A regional power-grid operator inspects and strings lines with heavy-lift multirotors. It needs a brushless outrunner motor that drives a 15-inch propeller directly. It buys by open tender over several years, so any motor must replace any other on its existing arms, and depot fitters must be able to change bearings with hand tools without disturbing the winding. The motors fly outdoors in dust and drizzle, at up to 40 °C.

The maker is a small-motor firm with machining, presswork, moulding, winding and assembly. Casting, gear cutting, heat treatment, coating and catalogue parts come from regular suppliers.

| Item | Target or limit |
|---|---|
| Full throttle, short bursts | 8.5 kg thrust; 1.94 N m at 10,124 rpm |
| Sustained | 0.86 N m, for 3.6 kg thrust |
| Supply | 44.4 V nominal, 65 A, 2,945 W; sensorless controller, 120 A limit |
| Speed constant | 270 rpm/V |
| Turning body | at most 68 mm across |
| Arm face to propeller seat | at most 40 mm |
| Mass with leads | at most 400 g |
| Handling knock | 200 N sideways at the shaft's end, no permanent bend |
| Bearings | 1,000 h at full thrust with 2 N m gyroscopic moment |
| Balance | G2.5 to ISO 21940-11 |
| Leads | reach 650 mm from the axis; survive a 100 N pull |
| Existing arm | four M4 screws on a 30 mm circle, entering 4 to 7 mm; open 12 mm centre hole |
| Propeller | 6 mm bore, hub 8 to 12 mm thick, M6 nut |
| Volume and price | 5,000 a year; at most €110 each |

## Design

## What the propeller asks of the motor

At 10,124 rpm the rotor turns at 1,060 rad/s, so full throttle is 1.94 × 1,060 = 2,060 W at the shaft. At 270 rpm/V the motor gives 60/(2π × 270) = 0.0354 N m/A. The sustained 0.86 N m then takes about 24 A. At 65 A the straight-line torque is 2.30 N m, which leaves 0.36 N m for saturation and losses.

Thrust pulls the shaft forward with 83.5 N. A 2 N m gyroscopic moment puts 2/0.0167 = 120 N on each of two bearings 16.7 mm apart. The 200 N handling knock is worse for the shaft.

## A wide, short core with many poles

| Choice | Taken | Alternative | Why the alternative loses |
|---|---|---|---|
| Core shape | 53 mm across, 15 mm long | 46.2 × 19.7 mm, of the same volume | The motor would stand 44 mm high, over the 40 mm allowed. The bearings keep the hub at 26 mm, so total slot area falls from about 840 to 560 mm², even with teeth narrowed to 3.5 mm |
| Poles | 14, facing 12 teeth | 10 | Each pole carries 1.4 times the flux. The ring's wall grows from 2.1 to 2.9 mm, which adds about 23 g |
| Bell | steel ring, aluminium cap | all steel | The cap, about 17 g in aluminium, would weigh 2.9 times as much |
| Axial play | wave spring | shim picked for each motor | Measuring and picking costs labour on 5,000 motors |

From the axis outward come 26.5 mm of core, 0.3 of air, 1.2 of magnet, 0.1 of glue and 2.1 of steel. The bell is therefore 60.4 mm across.

## Iron and copper at 1,181 Hz

Seven pole pairs at full speed give 7 × 10,124/60 = 1,181 Hz. Eddy loss rises with the square of sheet thickness, so 0.35 mm sheet would have three times the eddy loss of 0.2 mm. The core has 72 sheets of 0.2 mm, bonded by their own varnish. Green epoxy, 0.25 mm thick, insulates the slots and ends.

Each tooth carries 15.5 turns of two 0.7 mm wires in hand. Two neighbouring teeth in series make 31 turns. A phase has two such pairs in parallel, and the phases are in star. A wire is about 1.49 m long, or 67 milliohm. Four in parallel per phase and two phases in series give 33 milliohm between leads. Cold copper loss is 24.3² × 0.033 = 19.5 W sustained and about 140 W at 65 A.

At full speed the winding generates 10,124/270 = 37.5 V, so 6.9 V remains for resistance and control.

## Keeping thrust off the spring

Two 606ZZ bearings, 6 × 17 × 6 mm, press into the base from opposite ends. The shaft slides in both inner rings. A collar screwed to its rear end bears on the rear inner ring, and thrust passes through it into the base's shoulder.

The wave spring sits between the shaft's own stop and a shim on the front inner ring. It gives 13 N/mm × 1.1 mm = 14 N and removes end play. In the thrust path it would need more than 83.5 N, which both bearings would carry all the time.

For the 200 N knock, the weakest shaft section is the 5.59 mm run-out beside the stop, 31 mm from the tip. Stress there is 32 × 6,200/(π × 5.59³) = 361 MPa, against 600 MPa yield for the tempered bar. The 2 N m moment reverses 117 MPa there at every turn, and fatigue at that notch has still to be worked out. The front bearing takes 200 × 51.5/16.7 = 617 N, against a static rating of 850 N. The base's neck sees about 20 MPa.

## From magnets to propeller

Fourteen nickel-plated N48SH magnets are glued into the ring. Fingers on the cap's spigot space them. The ring is pressed on that spigot, and bonded to both spigot and rim: 700 mm² at 2 MPa and a 28 mm radius hold 39 N m. Five 6 mm spokes carry torque to the hub, and fifteen grooves in the seat grip the propeller. The nut clamps the propeller and cap against the shaft's stop.

The windows between the spokes open about 1,200 mm² to cooling air. A closed cap would keep drizzle out at the front but would trap the copper's heat.

## How each piece is made at 5,000 a year

| Piece | Material | Process and what it asks |
|---|---|---|
| Base | aluminium 6061-T6 | Turned, milled, anodised; core seat and both bearing seats in one chucking; four blind M4 holes, milled flat at the bottom, since a drill's 1 mm point would use up the metal there, then thread-milled |
| Lamination | electrical steel NO20-1200, 0.2 mm | Progressive die; rounded slot corners |
| Coil pairs | enamelled copper | Bent round the coated teeth; half-round end turns |
| Rotor ring | mild steel S235 | Turned from tube, bore and outside together; coated, bore masked |
| Cap | aluminium 6061-T6 | Turned, milled, anodised; spigot and hub bore masked |
| Shaft | stainless steel 420 | Turned from hardened and tempered bar, ground; run-outs for the wheel |
| Shim | stainless spring steel 301 | Stamped in one stroke |
| Collar | stainless steel 303 | Turned; nose and pilot bore together |

The price aim settles two processes. At 360,000 sheets a year, a lamination die pays. Base and cap stay bar-turned, because castings would need dies and their fits would still have to be machined.

Bearings, magnets, wave spring, M4 screw, heat-shrink sleeves and leads are bought.

## Getting three leads past the turning ring

Three 14 AWG silicone leads, 750 mm long, leave between two mounting lugs. Each is soldered to four winding ends; the other twelve form the star point. Epoxy potting sets the joints on the base, with 140 mm² × 2 MPa = 280 N of bond. No cable crosses to the rotor.

## Building and opening it

1. Bond and coat the core, test its insulation, wind it and set it with resin.
2. Glue it on the base, solder and pot the leads, and press in the bearings.
3. Press the shaft into the cap and the ring onto its spigot, glue in the magnets and balance the bell in two planes with putty.
4. Add spring and shim, lower the rotor in a guide against the magnets' pull, then fit collar and screw.

For service, one 2.5 mm hexagon key releases the rotor. The winding stays on the base while the bearings are changed.

## Verdict against the brief

| Target | Verdict |
|---|---|
| Full-throttle thrust, torque and speed | To be tested; estimated 2.1 N m at 65 A before losses |
| Sustained torque | To be tested for temperature |
| Supply and input power | To be tested |
| 270 rpm/V | To be tested; estimated 269 |
| Turning body | Met: 60.4 mm of 68 mm |
| Height to seat | Met: 39.3 mm of 40 mm |
| Mass | To be weighed. The design figure is 327 g with leads; summed pieces and full-length leads could reach 369 g |
| Handling knock | Met by calculation: 361 of 600 MPa in the shaft, 617 of 850 N on the front bearing |
| Bearing life | To be tested; estimated 2,100 h |
| Balance | To be tested on every bell; 0.13 g mm allowed per plane |
| Leads | Length met at 750 mm, for a reach of 650 mm; pull to be tested |
| Arm | Met: 4 × M4 on 30 mm; the 9.8 mm collar sits 3.2 mm inside the base, and comes out through the centre hole with 1.1 mm to spare all round |
| Propeller | Met for hubs of 8 to 12 mm: the shaft stands 22.2 mm above the seat, and the nut runs down to 5.2 mm from it |
| Dust, drizzle and 40 °C | To be tested, once rim and bearings are protected as below |
| Hand-tool service | Rotor removal met; bearing change to be tested |
| Price | Not costed; parts and labour must be summed against €110 before release. Served by the lamination die, bar-turned aluminium, catalogue bearings and the spring |

The weak spots, and what each still needs:

- The ring works near 1.9 T by estimate, above the usual 1.7 T. A wall of 2.1 × 1.9/1.7 = 2.35 mm would bring it down, for about 7 g, and must come if the torque falls short.
- Thin magnets are easier to demagnetise. Their estimated limit is 120 °C at 65 A, but 100 °C at the controller's 120 A. How hot they run in 40 °C air must be found; beyond those limits they must be thicker or of a hotter grade.
- Tolerances can take 0.22 of the 0.3 mm air gap. The bell's tilt under 2 N m and the coat that the core's rim needs have to fit in the other 0.08 mm; that sum is still due, and if it fails the gap must grow.
- The core's rim is bare steel, and the bearings have shields, not seals. The rim needs a thin rust-proof coat, and the bearings need seals in the same size; neither is in the model yet.
- Half-round end turns stand up to 3.8 mm above the iron and leave 0.8 mm to the cap, or 0.5 mm with the wave spring pressed solid; each wound core's height must be gauged.

One that the base already closes is a mounting screw in the winding, where a short could bring the aircraft down. Through open holes in a 5 mm flange, a screw that enters 7.6 mm or more could reach it. The flange is therefore 9 mm thick, and its four holes end blind at 8 mm, behind 1 mm of metal. Their 7.3 mm of thread takes the 7 mm screws, and a screw too long for the hole jams before it clamps the arm. The thicker flange costs 4 mm of height and about 4 g, and leaves 40 − 39.3 = 0.7 mm in hand.

design.py (build123d, millimetres) builds the pieces and their assembly, and ends with product, the parts list, where each made piece names the folder of its shop programs. Its other words: bodies: what moves as one, the first standing still; joins: how the copies of a body hold; joints: a tree, each at 0 in the pose drawn; cables: drawn only; order: each copy with the way it comes from, and how far; show: about six seconds of the product at work; stands: false if it is held, hung or bolted down; mounted: what a wall, door or bench holds; part_of: the larger machine; in_place: wound, tied or threaded where it sits; carries: the load of its use; yearly: how many are made in a year; spec: the ratings, loads, sizes and flows of such a product; drives: what moves each axis; tools: tool points with their payload.

FILE: design.py
"""Brushless outrunner for a 15-inch propeller: 12 teeth, 14 poles, 270 rpm/V.

Each piece is built about the motor's axis, which is its own Z and points to the propeller.
A name that ends in _AT is a place along that axis, counted from the mounting face.
"""
from math import atan2, ceil, cos, degrees, radians, sin, sqrt, tan

from build123d import *


# Whole motor
BELL_D = 60.4
BODY_L = 39.3  # mounting face to propeller seat
TIP_AT = 61.5
EDGE = 0.2  # edge break
LEAD_IN = 0.5  # chamfer where a piece is pushed on or in

# Bearings, 606ZZ
BEARING_BORE, BEARING_D, BEARING_W = 6, 17, 6
BEARING_EDGE = 0.3
INNER_RING_D, OUTER_RING_BORE = 8.7, 14.6
SHIELD_BORE, SHIELD_RIM_D, SHIELD_SUNK, SHIELD_NOTCHES = 9, 13.2, 0.2, 8
REAR_BEARING_AT = 7

# Stator core
STATOR_D, STATOR_L, STATOR_AT = 53, 15, 15.5
SHEET, SHEETS = 0.2, 72
SHEET_PITCH = STATOR_L / SHEETS  # leaves each face room for 0.004 of insulating, self-bonding varnish
STATOR_END = STATOR_AT + STATOR_L
TEETH, FIRST_TOOTH = 12, 18  # degrees from the top
TIP_W, TIP_UNDER, TIP_R = 10.3, 24.85, 0.4  # a tooth's tip under its coat: width, its underside from the axis, corners
TOOTH_W, YOKE_D, SLOT_R = 4, 26, 0.5
STATOR_BORE, STATOR_FLAT = 21, 10  # the flat, from the axis, clocks the sheets and bears the torque
EPOXY, EPOXY_EDGE = 0.25, 0.24  # the stack's green coat, in the slots and on both ends, and its radius over the stamped edges
BARE_HUB_D = 24  # masked, so that the iron stands on the base's shoulder

# Winding: two wires in hand, 15.5 turns in three close layers on each of two neighbouring teeth; a phase's two pairs of teeth lie in parallel.
# Its 31 turns in series, in star, give the rated 270 rpm/V.
WIRE_D, ENAMEL, STRANDS = 0.7, 0.02, 2
WIRE_PITCH, LAYER_PITCH = 0.77, 0.75
FIRST_TURN = 13.4  # from the axis
HUG = EPOXY + ENAMEL + WIRE_D / 2  # from the iron to the middle of the first layer's wire
LAYERS = [range(14), range(12, 2, -1), range(6, 13)]  # each half turn's place along the tooth, in pitches: out, back, and out again
# The stiff wire bears on the coat at a tooth's four edges, and bulges between them; the impregnating resin fills the room under the first layer.
BULGE = 0.3  # off the flanks
SUNK = sqrt((TOOTH_W / 2 + BULGE) ** 2 - (TOOTH_W / 2) ** 2)
CLIMB_BEND = 2  # where an end turn rises into the next layer
# The first layer's last end turns step down to the tip: which they are, each wire's bend at the tooth's edge, and its slope after that
TIP_TURNS, TIP_BENDS, BOW = (11, 12), (1.6, 0.75), 6
# The last pass leans into the middle of its slot, and runs back to the hub in the valley between two coils
VALLEY_OUT, VALLEY_END, VALLEY_HIGH, VALLEY_BEND = 19.5, 14, 1.3, 1.5  # from and to which radius, how high over the face, and its bends
VALLEY_ASIDE = 0.45  # it ends that much nearer its own coil
LEAN_FROM, LEAN_TO, YOKE_RUN = 2, 5, 12.6  # how deep in the slot it leans, and where it crosses the yoke to the next tooth

# Base
FLANGE_T, FLANGE_D = 9, 25
LUGS, LUG_R, LUG_BLEND, FIRST_LUG = 4, 3.75, 3.5, 45
MOUNT_PCD, MOUNT_THREAD, MOUNT_PITCH, MOUNT_SINK = 30, 4, 0.7, 4.5  # arm face: 4 x M4 on a circle of 30; screws go in 4 to 7
MOUNT_DEEP, MOUNT_DRILL_DEEP = 7.3, 8  # thread-milled, blind and flat-bottomed, so that no screw reaches the winding; a drill's point would use up the last 1
RECESS_D = 19.5
NECK_D, SHOULDER_D, SHOULDER_AT = 21, 23.5, 13
TUBE_PLAY = 0.08  # for glue, in the stamped bore
TUBE_D, TUBE_FLAT = STATOR_BORE - TUBE_PLAY, STATOR_FLAT - TUBE_PLAY / 2
SEAT_D = BEARING_D - 0.02  # seat for a 606 bearing, low in N7, so that it still grips at 75 C
WAIST_D = 15  # between the seats
FRONT_BEARING_AT = 23.7  # sunk in the tube, which leaves room for the wave spring

# Rotor ring and magnets
RING_AT, RING_L, RING_EDGE = 15, 18, 0.3
RING_BORE = 56.2  # the wall behind the magnets carries their flux from pole to pole
RING_MOUTH = STATOR_AT - RING_AT  # the magnets' lead-in, a chamfer from the rear face down to their ends
SEAM_AT, SEAM = RING_AT + RING_L, 0.15
POLES, MAGNET_W, MAGNET_EDGE = 14, 11, 0.25
MAGNET_T = 1.2
AIR_GAP = 0.3
MAGNET_IN = STATOR_D / 2 + AIR_GAP
MAGNET_OUT = MAGNET_IN + MAGNET_T

# The finished bell is balanced in two planes to G2.5, 5 mg of putty at most in each. Putty goes where the ring or the cap's wall bears it:
# on the magnets' rear ends, and inside the cap. Each bell needs its own amounts and places, and these are typical
PUTTY_L, PUTTY_W, PUTTY_T, PUTTY_POLE = 6, 1.2, 0.45, 11

# Bearing preload: a wave spring presses a shim on the front inner ring, and so draws the collar against the rear one.
# With the tolerances of bearings and seats it stands 1 to 1.55 high, and gives 16 to 8 N. Thrust passes through the collar, not through it.
SHIM_T, SHIM_BORE, SHIM_D = 0.2, 6.1, 8.6
SPRING_BORE, SPRING_D, SPRING_H, SPRING_FREE = 6.5, 8.5, 1.1, 2.2
SHIM_AT = FRONT_BEARING_AT + BEARING_W
SPRING_AT = SHIM_AT + SHIM_T

# Shaft; a name that ends in _Z counts from the piece's own zero, here the rear end
SHAFT_AT = 6
SHAFT_L = TIP_AT - SHAFT_AT
JOURNAL_D = BEARING_BORE - 0.008  # slides in the 606 bearings, g5: with its screw out, the bell comes off by hand
STOP_Z, STOP_D, STOP_L = SPRING_AT + SPRING_H - SHAFT_AT, 9.5, 1.2  # the collar between wave spring and cap
HUB_BORE = 6.5
HUB_SEAT_D, HUB_SEAT_Z, HUB_SEAT_END = HUB_BORE + 0.02, STOP_Z + STOP_L, BODY_L - 0.3 - SHAFT_AT  # press fit in the cap, 160 MPa round its bore
RELIEF_W, RELIEF_RAMP, RELIEF_DEEP, RELIEF_R = 1.2, 0.7, 0.2, 0.4  # rounded run-outs for the grinding wheel
PROP_D, PROP_PITCH, PROP_THREAD_L, TIP_EDGE = 6, 1, 18, 1  # propeller face: a bore of 6, and an M6 nut that runs down to 5.2 from the seat
PIN_D = PROP_D - 0.03  # slides in that bore, and is the thread's crest, 6g
CENTRE_D, CENTRE_DEEP = 1.7, 1.5  # centre hole in the tip
SCREW_D, SCREW_PITCH, SCREW_L = 4, 0.7, 8  # DIN 7991 M4
TAP_DEEP, TAP_DRILL_DEEP = 7, 9.5

# Cap, from the seam
RIM_L, RIM_EDGE = 3.5, 0.4
SPIGOT_D, SPIGOT_BORE = RING_BORE + 0.03, 2 * MAGNET_IN  # press fit, which centres the ring; spigot and bore are gauged to 0.01 each way
NOTCH_Z, NOTCH_W, FINGER_L = STATOR_END - SEAM_AT, MAGNET_W + 0.1, 1.5  # fingers space the magnets
SPIGOT_Z = NOTCH_Z - FINGER_L
HUB_Z, HUB_D, FLOOR_Z, FLOOR_R = SHAFT_AT + HUB_SEAT_Z - SEAM_AT, 13, 2.1, 1  # the floor clears the end turns with the wave spring pressed solid
PROP_SEAT_Z, PROP_SEAT_D, CROWN_Z, CROWN_D = BODY_L - SEAM_AT, 16, 5.6, 18
BROW_Z, BROW_D = 4.5, 53  # where the crown falls to the rim
SPOKES, SPOKE_W = 5, 6
WINDOW_IN, WINDOW_OUT, WINDOW_R, WINDOW_EDGE = 10.5, 25.5, 3, 0.3
GRIP_GROOVES, GRIP_DEEP, GRIP_FROM = 15, 0.5, 4.8  # the seat's teeth drive the propeller

# Retaining collar and screw
COLLAR_AT, COLLAR_D, COLLAR_EDGE = 3.2, 9.8, 0.3
COLLAR_L = REAR_BEARING_AT - COLLAR_AT
NOSE_D, NOSE_L = 8.2, 0.5  # bears on the inner ring only
PILOT_D, COLLAR_BORE = BEARING_BORE + 0.03, 4.3
HEAD_D, HEAD_H, HEAD_SINK, SOCKET_AF, SOCKET_DEEP = 8, 2.3, 8.2, 2.5, 1.8
HEAD_CONE = HEAD_H + SCREW_D / 2  # the depth at which the head's cone would meet the axis

# Leads and sleeves; angles count from the top. The leads leave between two lugs, along -Y
LEAD_D = 3.5  # 14 AWG in silicone
JOINT_WALL = 0.25
# The star point's sleeve arches between the upper lugs, from its mouth to its pinched tip: angle, distance from the axis, place along it, diameter as shrunk
STAR_SLEEVE = [(24, 12.4, 10.75, 3.5), (10, 13.4, 10.75, 3.9), (-5, 13.9, 10.65, 4), (-20, 14.3, 10.4, 3.8), (-27, 15, 10.1, 2.7), (-33, 15.9, 9.7, 0.6)]
# A lead's joint: its sleeve covers the four enamelled ends, the soldered lap and the lead's silicone
JOINT_COVER, JOINT_LAP, JOINT_TAPER = 3.5, 6, 0.8
JOINT_L = JOINT_LAP + 2 * JOINT_COVER
ENDS_D, LAP_D = 1.8, 2.6  # over four wires, and over these with the lead's core
SIDES = {"U": 1, "V": 0, "W": -1}
# The leads in the outer sleeve: distance from the axis, rise, half spread of the outer two, their place along the axis, the middle one's place, room round each
BUNDLE = [(17.5, 1.9, 4.1, 7.7, 9, 1.7), (23.5, 1.55, 3.4, 7.35, 9.55, 2.05), (29.5, 1.2, 2.65, 7, 10.1, 2.1),
          (36, 0.7, 2.3, 7, 9.85, 1.9), (43, 0.3, 2.15, 7, 9.8, 1.95), (49.5, -0.1, 2.3, 7, 9.7, 1.95)]
JOINT_END_ROW = 2  # the joints point from the sleeve's mouth to this row, and end near it
JOINT_PROUD = 1  # their narrow ends stand out of that mouth, into the potting
SLEEVE_WALL, SLEEVE_CROWN = 0.4, 0.05
# Epoxy sets the leads on the neck and the flange, with 140 mm2 of bond, and fills the outer sleeve round the joints: distance from the axis, rise, width, from and to along the axis
POTTING = [(8, 0, 13, 5.5, 11.6), (12.5, 0.7, 14.6, 4.6, 11.6), (15.5, 1.7, 13.8, 4.7, 11.5), (BUNDLE[0][0], BUNDLE[0][1], 12.8, 5.3, 11.3)]
POTTING_R, POTTING_END, POTTING_FILM = 2.2, 24.5, 0.02
THROAT_R = 3.2  # each joint's four winding ends bend through it on this radius, which anchors the lead
# Beyond the sleeve: distance from the axis, rise, place along the axis. The leads are 750 long and end tinned; they are drawn to some 95 from the axis
FREE_LEADS = {"U": [(68.5, 0.7, 10.3), (84.5, 2.3, 10.4), (96.5, 2.8, 10.4)],
              "V": [(64.5, 2, 7), (81.5, 3.6, 7), (91.5, 4, 7)],
              "W": [(66.5, -2.2, 7), (79.5, -1.5, 7), (91.5, -0.9, 7)]}
# The winding's ends, AabBCcaABbcC in star: the tooth that each leaves, its way round the hub, and its level in the bundle there
WINDING_ENDS = {"U": [(0, -1, 2), (7, 1, 3)], "V": [(4, 1, 2), (11, -1, 3)], "W": [(3, 1, 1), (8, 1, 0)],
                "star": [(1, -1, 3), (2, -1, 2), (5, -1, 1), (6, -1, 0), (9, 1, 0), (10, 1, 1)]}
LANE_R, LANE_AT = SHOULDER_D / 2 + WIRE_D / 2 + 0.05, STATOR_AT - HUG  # they hug the hub, 3 and more behind the flange
LANE_IN, LANE_OUT, LANE_STEP = 16, 18, 25  # degrees that an end takes to join its lane, to leave it, and between its points
STAR_TURN, STAR_TURN_AT = 9, 12.4  # the ends turn into the star point's sleeve that many degrees beyond its mouth


def turned(profile):
    """The half section through (radius, z) points, for a revolve about Z."""
    with BuildSketch(Plane.XZ) as section:
        Polygon(*profile, align=None)
    return section.sketch


def flange_outline():
    with BuildSketch() as outline:
        Circle(FLANGE_D / 2)
        with PolarLocations(MOUNT_PCD / 2, LUGS, FIRST_LUG):
            Circle(LUG_R)
        fillet([v for v in outline.vertices() if abs(Vector(v).length - FLANGE_D / 2) < 1e-3 and abs(v.Y) > 1e-3], LUG_BLEND)
    return outline.sketch


def make_base():
    seat, waist, tube = SEAT_D / 2, WAIST_D / 2, TUBE_D / 2
    rear_stop = REAR_BEARING_AT + BEARING_W
    with BuildPart() as base:
        extrude(flange_outline(), FLANGE_T)
        chamfer(base.faces().sort_by(Axis.Z)[0].edges(), EDGE)
        # neck, stator shoulder and bearing tube
        revolve(turned([(0, FLANGE_T), (NECK_D / 2, FLANGE_T), (NECK_D / 2, SHOULDER_AT), (SHOULDER_D / 2, SHOULDER_AT),
                        (SHOULDER_D / 2, STATOR_AT), (tube, STATOR_AT), (tube, STATOR_END - LEAD_IN),
                        (tube - LEAD_IN, STATOR_END), (0, STATOR_END)]), Axis.Z)
        # recess and the two bearing seats
        revolve(turned([(0, 0), (RECESS_D / 2, 0), (seat, REAR_BEARING_AT), (seat, rear_stop), (waist, rear_stop),
                        (waist, FRONT_BEARING_AT), (seat, FRONT_BEARING_AT), (seat, STATOR_END - BEARING_EDGE),
                        (seat + BEARING_EDGE, STATOR_END), (0, STATOR_END)]), Axis.Z, mode=Mode.SUBTRACT)
        # flat for the stator, under its first tooth
        with Locations(Rot(0, 0, FIRST_TOOTH) * Pos(TUBE_FLAT, 0, STATOR_AT)):
            Box(TUBE_D, TUBE_D, STATOR_L, align=(Align.MIN, Align.CENTER, Align.MIN), mode=Mode.SUBTRACT)
        with Locations(Plane.XY.reverse()), PolarLocations(MOUNT_PCD / 2, LUGS, FIRST_LUG):
            CounterSinkHole(MOUNT_THREAD / 2, MOUNT_SINK / 2, MOUNT_DEEP, 90)
            Hole((MOUNT_THREAD - MOUNT_PITCH) / 2, MOUNT_DRILL_DEEP)
    return base.part


def core_outline(coat=0):
    """The yoke and its teeth, with that coat in the slots; the tips reach past the rim."""
    under, width = TIP_UNDER - coat, TIP_W + 2 * coat
    tip_corner = Vector(under, width / 2).length
    with BuildSketch() as outline:
        Circle(YOKE_D / 2 + coat)
        with PolarLocations(0, TEETH):
            Rectangle(under, TOOTH_W + 2 * coat, align=(Align.MIN, Align.CENTER))
        with PolarLocations(under, TEETH):
            Rectangle(STATOR_D / 2 - under + 1, width, align=(Align.MIN, Align.CENTER))
        fillet([v for v in outline.vertices() if Vector(v).length < tip_corner - 0.01], SLOT_R - coat)
        fillet([v for v in outline.vertices() if abs(Vector(v).length - tip_corner) < 0.01], TIP_R + coat)
    return outline.sketch


def make_lamination():
    outline = core_outline()
    with BuildPart() as lamination:
        with BuildSketch():
            add(outline)
            Circle(STATOR_D / 2, mode=Mode.INTERSECT)
            with BuildSketch(mode=Mode.SUBTRACT):
                Circle(STATOR_BORE / 2)
                with Locations((STATOR_FLAT, 0)):
                    Rectangle(STATOR_BORE, STATOR_BORE, align=(Align.MIN, Align.CENTER), mode=Mode.SUBTRACT)
        extrude(amount=SHEET)
    return lamination.part


def make_core_insulation():
    """Epoxy powder, fused on the bonded stack as one shell; rim, bore and hub stay bare."""
    coated, iron = core_outline(EPOXY), core_outline()
    with BuildPart() as rim:
        with BuildSketch(Plane.XY.offset(-EPOXY).rotated((0, 0, 180 / TEETH))):
            Circle(STATOR_D / 2)
        extrude(amount=STATOR_L + 2 * EPOXY)
        fillet(rim.edges().filter_by(GeomType.CIRCLE), EPOXY_EDGE)
    with BuildPart() as shell:
        with BuildSketch(Plane.XY.offset(-EPOXY)):
            add(coated)
        extrude(amount=STATOR_L + 2 * EPOXY)
        fillet(shell.faces().filter_by(Plane.XY).edges(), EPOXY_EDGE)
        add(rim.part, mode=Mode.INTERSECT)
        extrude(iron, STATOR_L, mode=Mode.SUBTRACT)
        Hole(BARE_HUB_D / 2)
    return shell.part


def passes(strand):
    """Where that wire passes through the slots beside a tooth on +X, in the order wound."""
    places = [(layer, place + strand) for layer, row in enumerate(LAYERS) for place in row]
    return [Vector(FIRST_TURN + place * WIRE_PITCH, (TOOTH_W / 2 + BULGE + HUG + layer * LAYER_PITCH) * (-1) ** (k + 1))
            for k, (layer, place) in enumerate(places)]


def valley(strand, end=VALLEY_END):
    """The corners of that wire's last pass and its way back to the hub; Z counts from the face at which it comes out."""
    last, slope, high = passes(strand)[-1], -tan(radians(180 / TEETH)), VALLEY_HIGH + strand * LAYER_PITCH
    out = VALLEY_OUT + strand * WIRE_PITCH
    return [Vector(last.X, last.Y, LEAN_FROM - STATOR_L), Vector(last.X, last.X * slope, LEAN_TO - STATOR_L),
            Vector(out, out * slope, high), Vector(end, end * slope + VALLEY_ASIDE, high)]


def on_tooth(tooth, point, front):
    """A point given beside the first tooth and over a face of the stack, taken to that tooth of the pair and that face."""
    return Vector(point.X, point.Y, STATOR_L + point.Z if front else -point.Z).rotate(Axis.Z, tooth * 360 / TEETH)


def end_turn(a, b):
    """The ends of its arcs, from one pass to the next: a half round about the tooth's middle, onto which a new layer's first turn has to climb."""
    if abs(a.Y + b.Y) < LAYER_PITCH / 2:
        return [a, b]
    middle = a + (b - a) * a.Y / (a.Y - b.Y)
    radius, near = (b - middle).length, (a - middle).length
    rise = Vector(0, 0, sqrt((radius - CLIMB_BEND) ** 2 - (near - CLIMB_BEND) ** 2))
    centre = (a - middle).normalized() * (near - CLIMB_BEND) + rise
    return [a + rise, middle + centre.normalized() * radius, b]


def tip_turn(a, b, bend):
    """The same for one that follows the half round only as far as the tooth's edges, and lies low between them."""
    middle, up = (a + b) / 2, Vector(0, 0, 1)
    halves = []
    for side in (a - middle, b - middle):
        out = side.normalized()
        to_edge = (out * TOOTH_W / 2 + up * SUNK).normalized()
        centre = middle + to_edge * (side.length - bend)
        halves.append([middle + side, centre + to_edge * bend, centre + (out * sin(radians(BOW)) + up * cos(radians(BOW))) * bend])
    return halves[0] + halves[1][::-1]


def winding_path(strand):
    """A wire's middle line. It starts at the rear, changes teeth at the front, so that their senses differ, and ends at the rear."""
    turns, up = passes(strand), Vector(0, 0, 1)
    home = valley(strand, YOKE_RUN)
    change = [*[on_tooth(0, at, True) for at in home], on_tooth(1, turns[0] + up * home[-1].Z, True)]
    with BuildLine() as path:
        run = turns[:1]
        for tooth in (0, 1):
            for k, (a, b) in enumerate(zip(turns, turns[1:])):
                over = tip_turn(a, b, TIP_BENDS[strand]) if k in TIP_TURNS else end_turn(a, b)
                start, *ends = (on_tooth(tooth, at - up * SUNK, (k + tooth) % 2 == 0) for at in over)
                if len(run) > 1:
                    FilletPolyline(*run, start, radius=VALLEY_BEND)
                else:
                    Line(*run, start)
                way = (start - run[-1]).normalized()
                for before, end in zip([start, *ends], ends):
                    way = TangentArc(before, end, tangent=way) % 1
                run = ends[-1:]
            run += change if tooth == 0 else [on_tooth(1, at, False) for at in valley(strand)]
        FilletPolyline(*run, radius=VALLEY_BEND)
    return path.wire()


def coil_pair(strand):
    path = winding_path(strand)
    with BuildPart() as coil:
        with BuildSketch(Plane(passes(strand)[0])):
            Circle(WIRE_D / 2)
        sweep(path=path, clean=False)
    return coil.part


def make_coil_pair():
    return coil_pair(0)


def make_twin_coil_pair():
    """The second wire in hand, which lies beside the first all the way."""
    return coil_pair(1)


def make_rotor_ring():
    with BuildPart() as ring:
        with BuildSketch():
            Circle(BELL_D / 2)
            Circle(RING_BORE / 2, mode=Mode.SUBTRACT)
        extrude(amount=RING_L)
        rear, front = (end.sort_by(SortBy.RADIUS) for end in ring.edges().filter_by(GeomType.CIRCLE).group_by(Axis.Z))
        chamfer([rear[1], front[0]], RING_EDGE)
        chamfer(rear[0], RING_MOUTH)
        chamfer(front[1], SEAM)
    return ring.part


def make_magnet():
    with BuildPart() as magnet:
        with BuildSketch() as arc:
            Circle(MAGNET_OUT)
            Circle(MAGNET_IN, mode=Mode.SUBTRACT)
            Rectangle(BELL_D, MAGNET_W, align=(Align.MIN, Align.CENTER), mode=Mode.INTERSECT)
            fillet([v for v in arc.vertices() if abs(v.Y) > 1], MAGNET_EDGE)
        extrude(amount=STATOR_L)
    return magnet.part


def putty(wall_d, radial, axial):
    """A dab on +X, against a wall of that diameter."""
    with BuildPart() as dab:
        with BuildSketch():
            Circle(wall_d / 2)
            Circle(wall_d / 2 - radial, mode=Mode.SUBTRACT)
            Rectangle(wall_d, PUTTY_L, align=(Align.MIN, Align.CENTER), mode=Mode.INTERSECT)
        extrude(amount=-axial)
    return dab.part


def make_rear_putty():
    """It lies on a magnet's end, and against the chamfer of the ring's mouth."""
    mouth = RING_BORE / 2 + RING_MOUTH
    with BuildPart() as dab:
        add(putty(2 * mouth, PUTTY_W, PUTTY_T))
        Cone(mouth, RING_BORE / 2, RING_MOUTH, align=(Align.CENTER, Align.CENTER, Align.MAX), mode=Mode.INTERSECT)
    return dab.part


def make_front_putty():
    return putty(SPIGOT_BORE, PUTTY_T, PUTTY_W)


def window_outline(inset=0):
    """One cooling window, about +X; with an inset, the line that far inside it."""
    with BuildSketch() as window:
        Circle(WINDOW_OUT - inset)
        Circle(WINDOW_IN + inset, mode=Mode.SUBTRACT)
        with PolarLocations(0, SPOKES, 180 / SPOKES):
            Rectangle(BELL_D, SPOKE_W + 2 * inset, align=(Align.MIN, Align.CENTER), mode=Mode.SUBTRACT)
        add(window.faces().sort_by(Axis.X)[-1], mode=Mode.REPLACE)
        if inset < WINDOW_R:
            fillet([v for v in window.vertices() if abs(v.Y) > 1], WINDOW_R - inset)
    return window.sketch


def grip_groove():
    """The room of one 90 degree groove, along +X, with its root at z = 0."""
    reach = 2 * GRIP_DEEP
    with BuildPart() as groove:
        with BuildSketch(Plane.YZ.offset(GRIP_FROM)):
            Polygon((0, 0), (reach, reach), (-reach, reach), align=None)
        extrude(amount=CROWN_D / 2 - GRIP_FROM)
        with Locations((GRIP_FROM, 0, 0)):
            Cone(0, reach, reach, align=(Align.CENTER, Align.CENTER, Align.MIN))
    return groove.part


def make_cap():
    rim, spigot, bore = BELL_D / 2, SPIGOT_D / 2, HUB_BORE / 2
    window, groove = window_outline(), grip_groove()
    with BuildPart() as cap:
        revolve(turned([(bore, HUB_Z + RIM_EDGE), (bore + RIM_EDGE, HUB_Z), (HUB_D / 2, HUB_Z), (HUB_D / 2, FLOOR_Z),
                        (SPIGOT_BORE / 2, FLOOR_Z), (SPIGOT_BORE / 2, SPIGOT_Z), (spigot - RIM_EDGE, SPIGOT_Z),
                        (spigot, SPIGOT_Z + RIM_EDGE), (spigot, 0), (rim - SEAM, 0), (rim, SEAM), (rim, RIM_L - RIM_EDGE),
                        (rim - RIM_EDGE, RIM_L), (BROW_D / 2, BROW_Z), (CROWN_D / 2, CROWN_Z), (PROP_SEAT_D / 2, PROP_SEAT_Z),
                        (bore, PROP_SEAT_Z)]), Axis.Z)
        fillet(cap.edges().filter_by(GeomType.CIRCLE).filter_by_position(Axis.Z, FLOOR_Z, FLOOR_Z), FLOOR_R)
        # cooling windows between the spokes
        with BuildSketch(), PolarLocations(0, SPOKES, 180 / SPOKES):
            add(window)
        extrude(amount=PROP_SEAT_Z, mode=Mode.SUBTRACT)
        crown = cap.faces().filter_by(GeomType.CONE).sort_by(SortBy.AREA)[-1]
        chamfer([edge for wire in crown.inner_wires() for edge in wire.edges()], WINDOW_EDGE)
        # notches for the magnets' ends
        with BuildSketch(Plane.XY.offset(SPIGOT_Z)), PolarLocations(MAGNET_IN, POLES):
            Rectangle(4 * MAGNET_T, NOTCH_W)
        extrude(amount=FINGER_L, mode=Mode.SUBTRACT)
        # teeth of the propeller seat
        with Locations((0, 0, PROP_SEAT_Z - GRIP_DEEP)), PolarLocations(0, GRIP_GROOVES):
            add(groove, mode=Mode.SUBTRACT)
    return cap.part


def relief(radius, shoulder, side):
    """A run-out's (radius, z) points, from its seat down to the shoulder; side is the way along Z in which the seat lies."""
    root = radius - RELIEF_DEEP
    return [(radius, shoulder + side * RELIEF_W), (root, shoulder + side * (RELIEF_W - RELIEF_RAMP)), (root, shoulder)]


def make_shaft():
    journal, stop, seat, pin = JOURNAL_D / 2, STOP_D / 2, HUB_SEAT_D / 2, PIN_D / 2
    with BuildPart() as shaft:
        revolve(turned([(0, 0), (journal - BEARING_EDGE, 0), (journal, BEARING_EDGE), *relief(journal, STOP_Z, -1), (stop, STOP_Z),
                        (stop, HUB_SEAT_Z), *relief(seat, HUB_SEAT_Z, 1)[::-1], (seat, HUB_SEAT_END - LEAD_IN), (pin, HUB_SEAT_END),
                        (pin, SHAFT_L - TIP_EDGE), (pin - TIP_EDGE, SHAFT_L), (CENTRE_D / 2, SHAFT_L), (0, SHAFT_L - CENTRE_DEEP)]), Axis.Z)
        corners = shaft.edges().filter_by(GeomType.CIRCLE).filter_by_position(Axis.Z, STOP_Z, HUB_SEAT_Z)
        fillet(corners.sort_by(SortBy.RADIUS)[:2], RELIEF_R)
        # M4 for the retaining screw
        with Locations(Plane.XY.reverse()):
            CounterSinkHole(SCREW_D / 2, SCREW_D / 2 + EDGE, TAP_DEEP, 90)
            Hole((SCREW_D - SCREW_PITCH) / 2, TAP_DRILL_DEEP)
    return shaft.part


def make_shim():
    with BuildPart() as shim:
        with BuildSketch():
            Circle(SHIM_D / 2)
            Circle(SHIM_BORE / 2, mode=Mode.SUBTRACT)
        extrude(amount=SHIM_T)
    return shim.part


def make_wave_spring():
    """The room that its four turns take as fitted"""
    with BuildPart() as spring:
        with BuildSketch():
            Circle(SPRING_D / 2)
            Circle(SPRING_BORE / 2, mode=Mode.SUBTRACT)
        extrude(amount=SPRING_H)
    return spring.part


def make_collar():
    outside, sink, bore, floor = COLLAR_D / 2, HEAD_SINK / 2, COLLAR_BORE / 2, SHAFT_AT - COLLAR_AT
    with BuildPart() as collar:
        revolve(turned([(sink, 0), (outside - COLLAR_EDGE, 0), (outside, COLLAR_EDGE), (outside, COLLAR_L - NOSE_L),
                        (NOSE_D / 2, COLLAR_L - NOSE_L), (NOSE_D / 2, COLLAR_L), (PILOT_D / 2 + COLLAR_EDGE, COLLAR_L),
                        (PILOT_D / 2, COLLAR_L - COLLAR_EDGE), (PILOT_D / 2, floor), (bore, floor), (bore, HEAD_CONE - bore),
                        (sink, HEAD_CONE - sink)]), Axis.Z)
    return collar.part


def make_retaining_screw():
    shank, head = SCREW_D / 2, HEAD_D / 2
    with BuildPart() as screw:
        revolve(turned([(0, 0), (head - 0.1, 0), (head, -0.1), (head, head - HEAD_CONE), (shank, -HEAD_H),
                        (shank, 0.4 - SCREW_L), (shank - 0.4, -SCREW_L), (0, -SCREW_L)]), Axis.Z)
        with BuildSketch():
            RegularPolygon(SOCKET_AF / 2, 6, major_radius=False)
        extrude(amount=-SOCKET_DEEP, mode=Mode.SUBTRACT)
    return screw.part


def make_bearing_inner_ring():
    with BuildPart() as ring:
        with BuildSketch():
            Circle(INNER_RING_D / 2)
            Circle(BEARING_BORE / 2, mode=Mode.SUBTRACT)
        extrude(amount=BEARING_W)
        chamfer(ring.edges().filter_by(GeomType.CIRCLE).sort_by(SortBy.RADIUS)[:2], BEARING_EDGE)
    return ring.part


def make_bearing_outer_ring():
    """With its two pressed shields, whose notched rims are rolled into the ring."""
    ring, lip, rim, bore = BEARING_D / 2, OUTER_RING_BORE / 2, SHIELD_RIM_D / 2, SHIELD_BORE / 2
    side = [(bore, SHIELD_SUNK), (rim - 0.7, SHIELD_SUNK), (rim - 0.4, 0.6), (rim, 0.6), (rim + 0.1, SHIELD_SUNK),
            (lip - 0.15, SHIELD_SUNK), (lip, 0.4), (lip, 0), (ring - BEARING_EDGE, 0), (ring, BEARING_EDGE)]
    with BuildPart() as outer:
        revolve(turned(side + [(r, BEARING_W - z) for r, z in side[::-1]]), Axis.Z)
        with Locations((0, 0, 0), (0, 0, BEARING_W)), PolarLocations((lip + rim) / 2 - 0.1, SHIELD_NOTCHES, 35):
            Box(lip - rim, 0.2, 1, mode=Mode.SUBTRACT)
    return outer.part


def make_curved_sleeve():
    """Shrunk over the twelve soldered ends of the star point, and pinched shut beyond them."""
    with BuildPart() as sleeve:
        for rows, wall, mode in ((STAR_SLEEVE, 0, Mode.ADD), (STAR_SLEEVE[:-1], JOINT_WALL, Mode.SUBTRACT)):
            for angle, radius, at, d in rows:
                with BuildSketch(Plane.XZ.rotated((0, 0, angle))), Locations((radius, at)):
                    Circle(d / 2 - wall)
            loft(mode=mode)
    return sleeve.part


def joint_profile(wall):
    """(radius, z) points along a lead's joint, from the winding's side, that far outside what its sleeve covers."""
    lap_end = JOINT_COVER + JOINT_LAP
    steps = [(ENDS_D, 0), (ENDS_D, JOINT_COVER - JOINT_TAPER), (LAP_D, JOINT_COVER), (LAP_D, lap_end - JOINT_TAPER), (LEAD_D, lap_end), (LEAD_D, JOINT_L)]
    return [(d / 2 + wall, z) for d, z in steps]


def make_straight_sleeve():
    with BuildPart() as sleeve:
        revolve(turned(joint_profile(0) + joint_profile(JOINT_WALL)[::-1]), Axis.Z)
    return sleeve.part


def in_bundle(phase, row):
    """The middle of that lead at a row of the bundle."""
    out, rise, spread, pair, middle, _ = row
    return Vector(rise + SIDES[phase] * spread, -out, pair if SIDES[phase] else middle)


def joint_plane(phase):
    """At the narrow end of that lead's joint, with Z along it and X toward the propeller."""
    mouth = in_bundle(phase, BUNDLE[0])
    way = (in_bundle(phase, BUNDLE[JOINT_END_ROW]) - mouth).normalized()
    return Plane(mouth - way * JOINT_PROUD, x_dir=Vector(0, 0, 1) - way * way.Z, z_dir=way)


def over_the_leads(skin):
    """The bundle, with that skin over it: flat at the base, and a triangle at the far end."""
    with BuildPart() as bundle:
        for out, rise, spread, pair, middle, room in BUNDLE:
            with BuildSketch(Plane.XZ.offset(out)):
                Polygon((rise - spread, pair), (rise, pair - SLEEVE_CROWN), (rise + spread, pair), (rise, middle), align=None)
                offset(amount=room + skin)
        loft()
    return bundle.part


def make_outer_sleeve():
    outside, inside = over_the_leads(SLEEVE_WALL), over_the_leads(0)
    with BuildPart() as sleeve:
        add(outside)
        add(inside, mode=Mode.SUBTRACT)
    return sleeve.part


def make_lead_potting():
    filling, flange = over_the_leads(-POTTING_FILM), flange_outline()
    with BuildPart() as room:
        # a joint, and the bend of its winding ends
        revolve(turned([(0, 0), *joint_profile(JOINT_WALL), (0, JOINT_L)]), Axis.Z)
        with BuildSketch():
            Circle(ENDS_D / 2)
        revolve(axis=Axis((THROAT_R, 0, 0), (0, -1, 0)), revolution_arc=90)
        extrude(room.faces().filter_by(Plane.YZ).sort_by(Axis.X)[-1], THROAT_R)
    with BuildPart() as potting:
        add(filling)
        split(bisect_by=Plane.XZ.offset(POTTING_END), keep=Keep.BOTTOM)
        for out, rise, width, rear, front in POTTING:
            with BuildSketch(Plane.XZ.offset(out)), Locations((rise, (rear + front) / 2)):
                RectangleRounded(width, front - rear, POTTING_R)
        loft()
        extrude(flange, FLANGE_T, mode=Mode.SUBTRACT)
        Hole(NECK_D / 2)
        with Locations(*[joint_plane(phase) for phase in SIDES]):
            add(room.part, mode=Mode.SUBTRACT)
    return potting.part


MOTOR = Location(Plane(origin=(0, 0, BELL_D / 2), x_dir=(0, 0, 1), z_dir=(1, 0, 0)))
FLIP = Rot(180, 0, 0)


def place(at, angle=0):
    """On the axis, at that distance from the mounting face, turned that far from the top."""
    return MOTOR * Pos(0, 0, at) * Rot(0, 0, angle)

COIL_PLACES = [place(STATOR_AT, FIRST_TOOTH + k * 360 / TEETH) for k in range(0, TEETH, 2)]
JOINT_PLACES = {phase: MOTOR * Location(joint_plane(phase)) for phase in SIDES}
PUTTY_ANGLE = PUTTY_POLE * 360 / POLES


if __name__ == "__main__":
    lamination, coil, twin_coil, magnet = make_lamination(), make_coil_pair(), make_twin_coil_pair(), make_magnet()
    inner_ring, outer_ring, straight_sleeve = make_bearing_inner_ring(), make_bearing_outer_ring(), make_straight_sleeve()
    assembly = Compound(children=[
        place(0) * make_base(),  # Base-1
        *[place(STATOR_AT + k * SHEET_PITCH, FIRST_TOOTH) * lamination for k in range(SHEETS)],  # Lamination
        place(STATOR_AT, FIRST_TOOTH) * make_core_insulation(),  # Core insulation-1
        *[at * coil for at in COIL_PLACES],  # Coil pair
        *[at * twin_coil for at in COIL_PLACES],  # Twin coil pair
        place(0) * make_curved_sleeve(),  # Curved joint sleeve-1
        *[at * straight_sleeve for at in JOINT_PLACES.values()],  # Straight joint sleeve
        place(0) * make_outer_sleeve(),  # Outer sleeve-1
        place(0) * make_lead_potting(),  # Lead potting-1
        *[place(at) * outer_ring for at in (REAR_BEARING_AT, FRONT_BEARING_AT)],  # Bearing outer ring
        *[place(at) * inner_ring for at in (REAR_BEARING_AT, FRONT_BEARING_AT)],  # Bearing inner ring
        place(SEAM_AT) * make_cap(),  # Cap-1
        place(SHAFT_AT) * make_shaft(),  # Shaft-1
        place(RING_AT) * make_rotor_ring(),  # Rotor ring-1
        *[place(STATOR_AT, k * 360 / POLES) * magnet for k in range(0, POLES, 2)],  # North magnet
        *[place(STATOR_AT, k * 360 / POLES) * magnet for k in range(1, POLES, 2)],  # South magnet
        place(STATOR_AT, PUTTY_ANGLE) * make_rear_putty(),  # Rear balance putty-1
        place(SEAM_AT + FLOOR_Z - FLOOR_R, PUTTY_ANGLE + 180) * make_front_putty(),  # Front balance putty-1
        place(SPRING_AT) * make_wave_spring(),  # Wave spring-1
        place(SHIM_AT) * make_shim(),  # Shim-1
        place(COLLAR_AT) * make_collar(),  # Collar-1
        place(COLLAR_AT) * FLIP * make_retaining_screw(),  # Retaining screw-1
    ])


def spot(radius, angle, at):
    return (place(at, angle) * Pos(radius, 0, 0)).position


def around(angle, sense):
    """The way round the axis at that angle."""
    return Vector(0, -cos(radians(angle)), -sin(radians(angle))) * sense


def cable(d, finish, points):
    return {"d": d, "finish": finish, "through": [["stator", list(at), list(Vector(way).normalized())] for at, way in points]}


def into_joint(phase, wire):
    """One of four winding ends, through the potting to the end of that lead's lap."""
    joint = JOINT_PLACES[phase]
    across, along = (LAYER_PITCH / 2 * side for side in ((1, 1), (-1, 1), (-1, -1), (1, -1))[wire])
    bend = [joint * Pos(THROAT_R, 0, 0) * Rot(0, angle, 0) * Pos(across - THROAT_R, along, 0) for angle in (-90, -45, 0)]
    return [(at.position, at.z_axis.direction) for at in (*bend, bend[-1] * Pos(0, 0, JOINT_COVER + JOINT_LAP))]


def into_star(wire):
    """One of twelve winding ends in the star point's sleeve: three in the middle, and nine round them."""
    off = Vector(0.58 * LAYER_PITCH).rotate(Axis.Z, 120 * wire) if wire < 3 else Vector(1.48 * LAYER_PITCH).rotate(Axis.Z, 40 * (wire - 3))
    points = [spot(radius + off.X, angle, at + off.Y) for angle, radius, at, _ in STAR_SLEEVE[:-2]]
    return list(zip(points, [after - before for before, after in zip(points[:1] + points, points[1:] + points[-1:])]))


def winding_end(joint, number, strand):
    """From its coil, along its lane round the hub, to the solder joint."""
    tooth, sense, level = WINDING_ENDS[joint][number]
    pair, is_finish = divmod(tooth, 2)
    end = on_tooth(1, valley(strand)[-1], False) if is_finish else passes(strand)[0]
    start = FIRST_TOOTH + 2 * pair * 360 / TEETH + degrees(atan2(end.Y, end.X))
    inward = around(start + 90, 1)
    points = [((COIL_PLACES[pair] * Pos(end)).position, inward if is_finish else inward + Vector(REAR) * 2.5)]
    radius, lane_at, wire = LANE_R + strand * LAYER_PITCH, LANE_AT - level * LAYER_PITCH, number * STRANDS + strand
    if joint in SIDES:
        last = into_joint(joint, wire)
        goal = degrees(atan2(-last[0][0].Y, last[0][0].Z - BELL_D / 2))
    else:
        turn = STAR_SLEEVE[0][0] + STAR_TURN
        last, goal = [(spot(radius, turn, STAR_TURN_AT), Vector(REAR) + around(turn, min(sense, 0))), *into_star(wire)], turn + sense * STAR_TURN / 2
    lane = ((goal - start) * sense + LANE_OUT) % 360 - LANE_IN - 2 * LANE_OUT
    if lane > 0:
        steps = ceil(lane / LANE_STEP)
        for angle in (start + sense * (LANE_IN + lane * k / steps) for k in range(steps + 1)):
            points.append((spot(radius, angle, lane_at), around(angle, sense)))
    return cable(WIRE_D, "copper", points + last)


def lead(phase):
    """From the end of its soldered lap, through the outer sleeve, toward the controller."""
    joint = JOINT_PLACES[phase]
    points = [((joint * Pos(0, 0, along)).position, joint.z_axis.direction) for along in (JOINT_COVER + JOINT_LAP, JOINT_L)]
    rows = [in_bundle(phase, row) for row in BUNDLE[JOINT_END_ROW + 1:]] + [Vector(rise, -out, at) for out, rise, at in FREE_LEADS[phase]]
    run = [points[-1][0]] + [(MOTOR * Pos(row)).position for row in rows]
    ways = [after - before for before, after in zip(run, run[2:] + run[-1:])]
    return cable(LEAD_D, "black rubber", points + list(zip(run[1:], ways)))


def copies(name, count):
    return [f"{name}-{k + 1}" for k in range(count)]


LAMINATIONS, COILS = copies("Lamination", SHEETS), copies("Coil pair", TEETH // 2) + copies("Twin coil pair", TEETH // 2)
MAGNETS = copies("North magnet", POLES // 2) + copies("South magnet", POLES // 2)
JOINT_SLEEVES, PUTTIES = copies("Straight joint sleeve", len(SIDES)), ["Rear balance putty-1", "Front balance putty-1"]
FRONT, REAR = [1, 0, 0], [-1, 0, 0]
BEARING = "ball bearing 606ZZ C3, 6 x 17 x 6"
ARC_MAGNET = f"arc magnet N48SH {MAGNET_W} x {STATOR_L} x {MAGNET_T}"
MAGNET = {"finish": "nickel", "material": "NdFeB", "grams": 1.5}
HEAT_SHRINK = {"finish": "#2a2a2c rubber", "material": "polyolefin", "flexible": True}
WIRE = {"material": "copper", "finish": "copper", "flexible": True}
PUTTY = {"bought": "two-part epoxy resin balancing putty", "finish": "#2f78b8 plastic", "material": "epoxy resin", "grams": 0.01}

product = {
    "name": "270 KV brushless outrunner drone motor",
    "yearly": 5000,
    "part_of": "multirotor aircraft",
    "stands": False,
    "mounted": ["Base-1"],
    "pieces": {
        "Base": {"folder": "base", "material": "aluminium 6061-T6", "finish": "#1d1e21 anodised"},
        "Lamination": {"folder": "lamination", "material": "electrical steel M270-35A", "finish": "steel"},  # bought as NO20-1200, 0.2 thick; M270-35A, a sheet of 0.35, only stands in for its density
        "Core insulation": {"bought": "insulating epoxy resin coating powder, class H", "finish": "#6f9f58 plastic", "material": "epoxy resin", "grams": 3},
        "Coil pair": {"folder": "coil_pair", **WIRE},
        "Twin coil pair": {"folder": "twin_coil_pair", **WIRE},
        "Rotor ring": {"folder": "rotor_ring", "material": "mild steel S235", "finish": "#2e2e30 paint"},
        # 6061 bears the lasting stress of both press fits outdoors without stress corrosion
        "Cap": {"folder": "cap", "material": "aluminium 6061-T6", "finish": "#1d1e21 anodised"},
        # The bar comes hardened and tempered to a yield of 600 MPa, which the core and both threads keep
        "Shaft": {"folder": "shaft", "material": "stainless steel 420", "finish": "stainless steel",
                  "threads": [{"male": False, "d": SCREW_D, "pitch": SCREW_PITCH, "from": [0, 0, 0], "to": [0, 0, TAP_DEEP]},
                              {"male": True, "d": PROP_D, "pitch": PROP_PITCH, "from": [0, 0, SHAFT_L], "to": [0, 0, SHAFT_L - PROP_THREAD_L]}]},
        "Shim": {"folder": "shim", "material": "stainless spring steel 301", "finish": "stainless steel"},
        "Wave spring": {"bought": f"crest-to-crest wave spring {SPRING_BORE} x {SPRING_D}, 4 turns of 0.2 with 2.5 waves each, free height {SPRING_FREE}, 13 N/mm",
                        "finish": "stainless steel", "material": "stainless spring steel 301", "grams": 0.15},
        "Collar": {"folder": "collar", "material": "stainless steel 303", "finish": "stainless steel"},
        "North magnet": {"bought": f"{ARC_MAGNET}, north pole inward", **MAGNET},
        "South magnet": {"bought": f"{ARC_MAGNET}, south pole inward", **MAGNET},
        "Bearing outer ring": {"bought": BEARING, "finish": "stainless steel", "material": "bearing steel 100Cr6", "grams": 4.5},
        "Bearing inner ring": {"bought": BEARING, "finish": "stainless steel", "material": "bearing steel 100Cr6", "grams": 1.5},
        "Retaining screw": {"bought": "countersunk socket screw DIN 7991 M4x8, A2, with threadlocker, tightened to 1 N m", "finish": "stainless steel",
                            "material": "stainless steel 304", "grams": 1,
                            "threads": [{"male": True, "d": SCREW_D, "pitch": SCREW_PITCH, "from": [0, 0, -HEAD_H], "to": [0, 0, -SCREW_L]}]},
        "Curved joint sleeve": {"bought": "heat-shrink tube 4.8/1.6 x 15, 150 C", "grams": 0.1, **HEAT_SHRINK},
        "Straight joint sleeve": {"bought": "heat-shrink tube 4.8/1.6 x 13, 150 C", "grams": 0.1, **HEAT_SHRINK},
        "Outer sleeve": {"bought": "heat-shrink tube 12/4 x 32, 150 C", "grams": 0.5, **HEAT_SHRINK},
        "Lead potting": {"bought": "two-part epoxy potting adhesive, class H", "finish": "#202022 plastic", "material": "epoxy resin", "grams": 0.9},
        "Rear balance putty": PUTTY,
        "Front balance putty": PUTTY,
    },
    "bodies": {
        "stator": ["Base-1"],
        "rotor": ["Shaft-1", "Cap-1", "Rotor ring-1", *MAGNETS, *PUTTIES, *copies("Bearing inner ring", 2),
                  "Wave spring-1", "Shim-1", "Collar-1", "Retaining screw-1"],
    },
    "joins": [
        *[[a, b, "glue"] for a, b in zip(LAMINATIONS, LAMINATIONS[1:])],
        *[[sheet, "Base-1", "glue"] for sheet in LAMINATIONS[:-3]],  # the last three lie over the tube's lead-in
        *[["Core insulation-1", sheet, "glue"] for sheet in (LAMINATIONS[0], LAMINATIONS[-1])],  # fused on
        *[[coil, "Core insulation-1", "glue"] for coil in COILS],  # wound tight, and set with resin
        *[[ring, "Base-1", "press"] for ring in copies("Bearing outer ring", 2)],  # their balls locate the inner rings, in which the shaft slides
        ["Curved joint sleeve-1", "Base-1", "glue"],  # set with the winding's resin
        ["Lead potting-1", "Base-1", "glue"],  # a lead's pull goes through its joint and its four potted winding ends into the base
        *[[sleeve, "Lead potting-1", "glue"] for sleeve in (*JOINT_SLEEVES, "Outer sleeve-1")],
        ["Shaft-1", "Cap-1", "press"],  # with retaining compound, up to the shaft's collar, against which the propeller nut draws the cap
        ["Rotor ring-1", "Cap-1", "press"],  # up to the rim
        ["Rotor ring-1", "Cap-1", "glue"],  # retaining compound on spigot and rim, 700 mm2, holds the ring whatever the fit
        [PUTTIES[0], "Rotor ring-1", "glue"],
        [PUTTIES[1], "Cap-1", "glue"],
        *[[magnet, "Rotor ring-1", "glue"] for magnet in MAGNETS],
    ],
    "joints": [{"name": "rotor", "type": "hinge", "on": "stator", "moves": "rotor", "at": list(spot(0, 0, STATOR_AT)), "axis": FRONT}],
    "drives": [{"joint": "rotor", "by": ["Coil pair-1", "North magnet-1"], "rated": 0.86, "peak": 1.94, "speed": 10124 * 6, "brake": False}],
    "tools": [{"on": "Cap-1", "at": list(spot(0, 0, BODY_L)), "payload_kg": 8.5}],
    "carries": [{"on": ["Shaft-1"], "newtons": 83.5, "way": FRONT}],
    # Supply: a 12-cell pack, 44.4 V, 65 A at full throttle, through the aircraft's sensorless 120 A controller.
    # Its three phase outputs reach the winding by leads U, V and W; each is soldered to four winding ends, and the other twelve make the star point.
    # The motor has no brake, encoder, sensor, fan or stop button: the controller brakes and disarms it.
    "cables": [*[lead(phase) for phase in SIDES],
               *[winding_end(joint, number, strand) for joint, ends in WINDING_ENDS.items() for number in range(len(ends)) for strand in range(STRANDS)]],
    "order": [
        {"put": ["Base-1"]},
        {"group": "wound core", "steps": [
            {"put": LAMINATIONS[:1]},
            *[{"put": [sheet], "from": FRONT, "travel": 5} for sheet in LAMINATIONS[1:]],
            {"put": ["Core insulation-1"], "in_place": "poured"},  # on the bonded stack; cured at 180 C, and tested at 500 V
            *[{"put": [coil], "in_place": "wound"} for coil in COILS]]},
        {"put": ["@wound core"], "from": FRONT, "travel": 20},
        *[{"put": [sleeve], "in_place": "threaded"} for sleeve in ("Curved joint sleeve-1", *JOINT_SLEEVES)],
        {"put": ["Outer sleeve-1"], "in_place": "threaded"},  # over the leads, and shrunk
        {"put": ["Lead potting-1"], "in_place": "poured"},
        {"put": ["Bearing outer ring-1", "Bearing inner ring-1"], "from": REAR, "travel": 16},
        {"put": ["Bearing outer ring-2", "Bearing inner ring-2"], "from": FRONT, "travel": 12},
        {"group": "bell", "steps": [
            {"put": ["Cap-1"]},
            {"put": ["Shaft-1"], "from": REAR, "travel": 35},
            {"put": ["Rotor ring-1"], "from": REAR, "travel": 30},
            {"put": MAGNETS, "from": REAR, "travel": 30},
            *[{"put": [dab], "in_place": "poured"} for dab in PUTTIES],  # the bell is balanced on its own journal, and spun again when the putty has set
            {"put": ["Wave spring-1"], "from": REAR, "travel": 30},
            {"put": ["Shim-1"], "from": REAR, "travel": 30}]},
        {"put": ["@bell"], "from": FRONT, "travel": 32},
        {"put": ["Collar-1"], "from": REAR, "travel": 12},
        {"put": ["Retaining screw-1"], "from": REAR, "travel": 16},  # draws the collar onto the shaft's end, which sets the wave spring's height
    ],
    "show": [{"move": {"rotor": -90}, "seconds": 1}, {"move": {"rotor": 0}, "seconds": 1}, {"move": {"rotor": 1080}, "seconds": 4, "steady": True}],
    "spec": {"grams": 327, "volts": 44.4, "watts": 2945, "size": [None, None, BELL_D],
             "mates": [["Base-1", "PCD 30"], ["Shaft-1", "M6"]],
             "loads": [{"joint": "rotor", "newton_metres": 1.94}]},
}
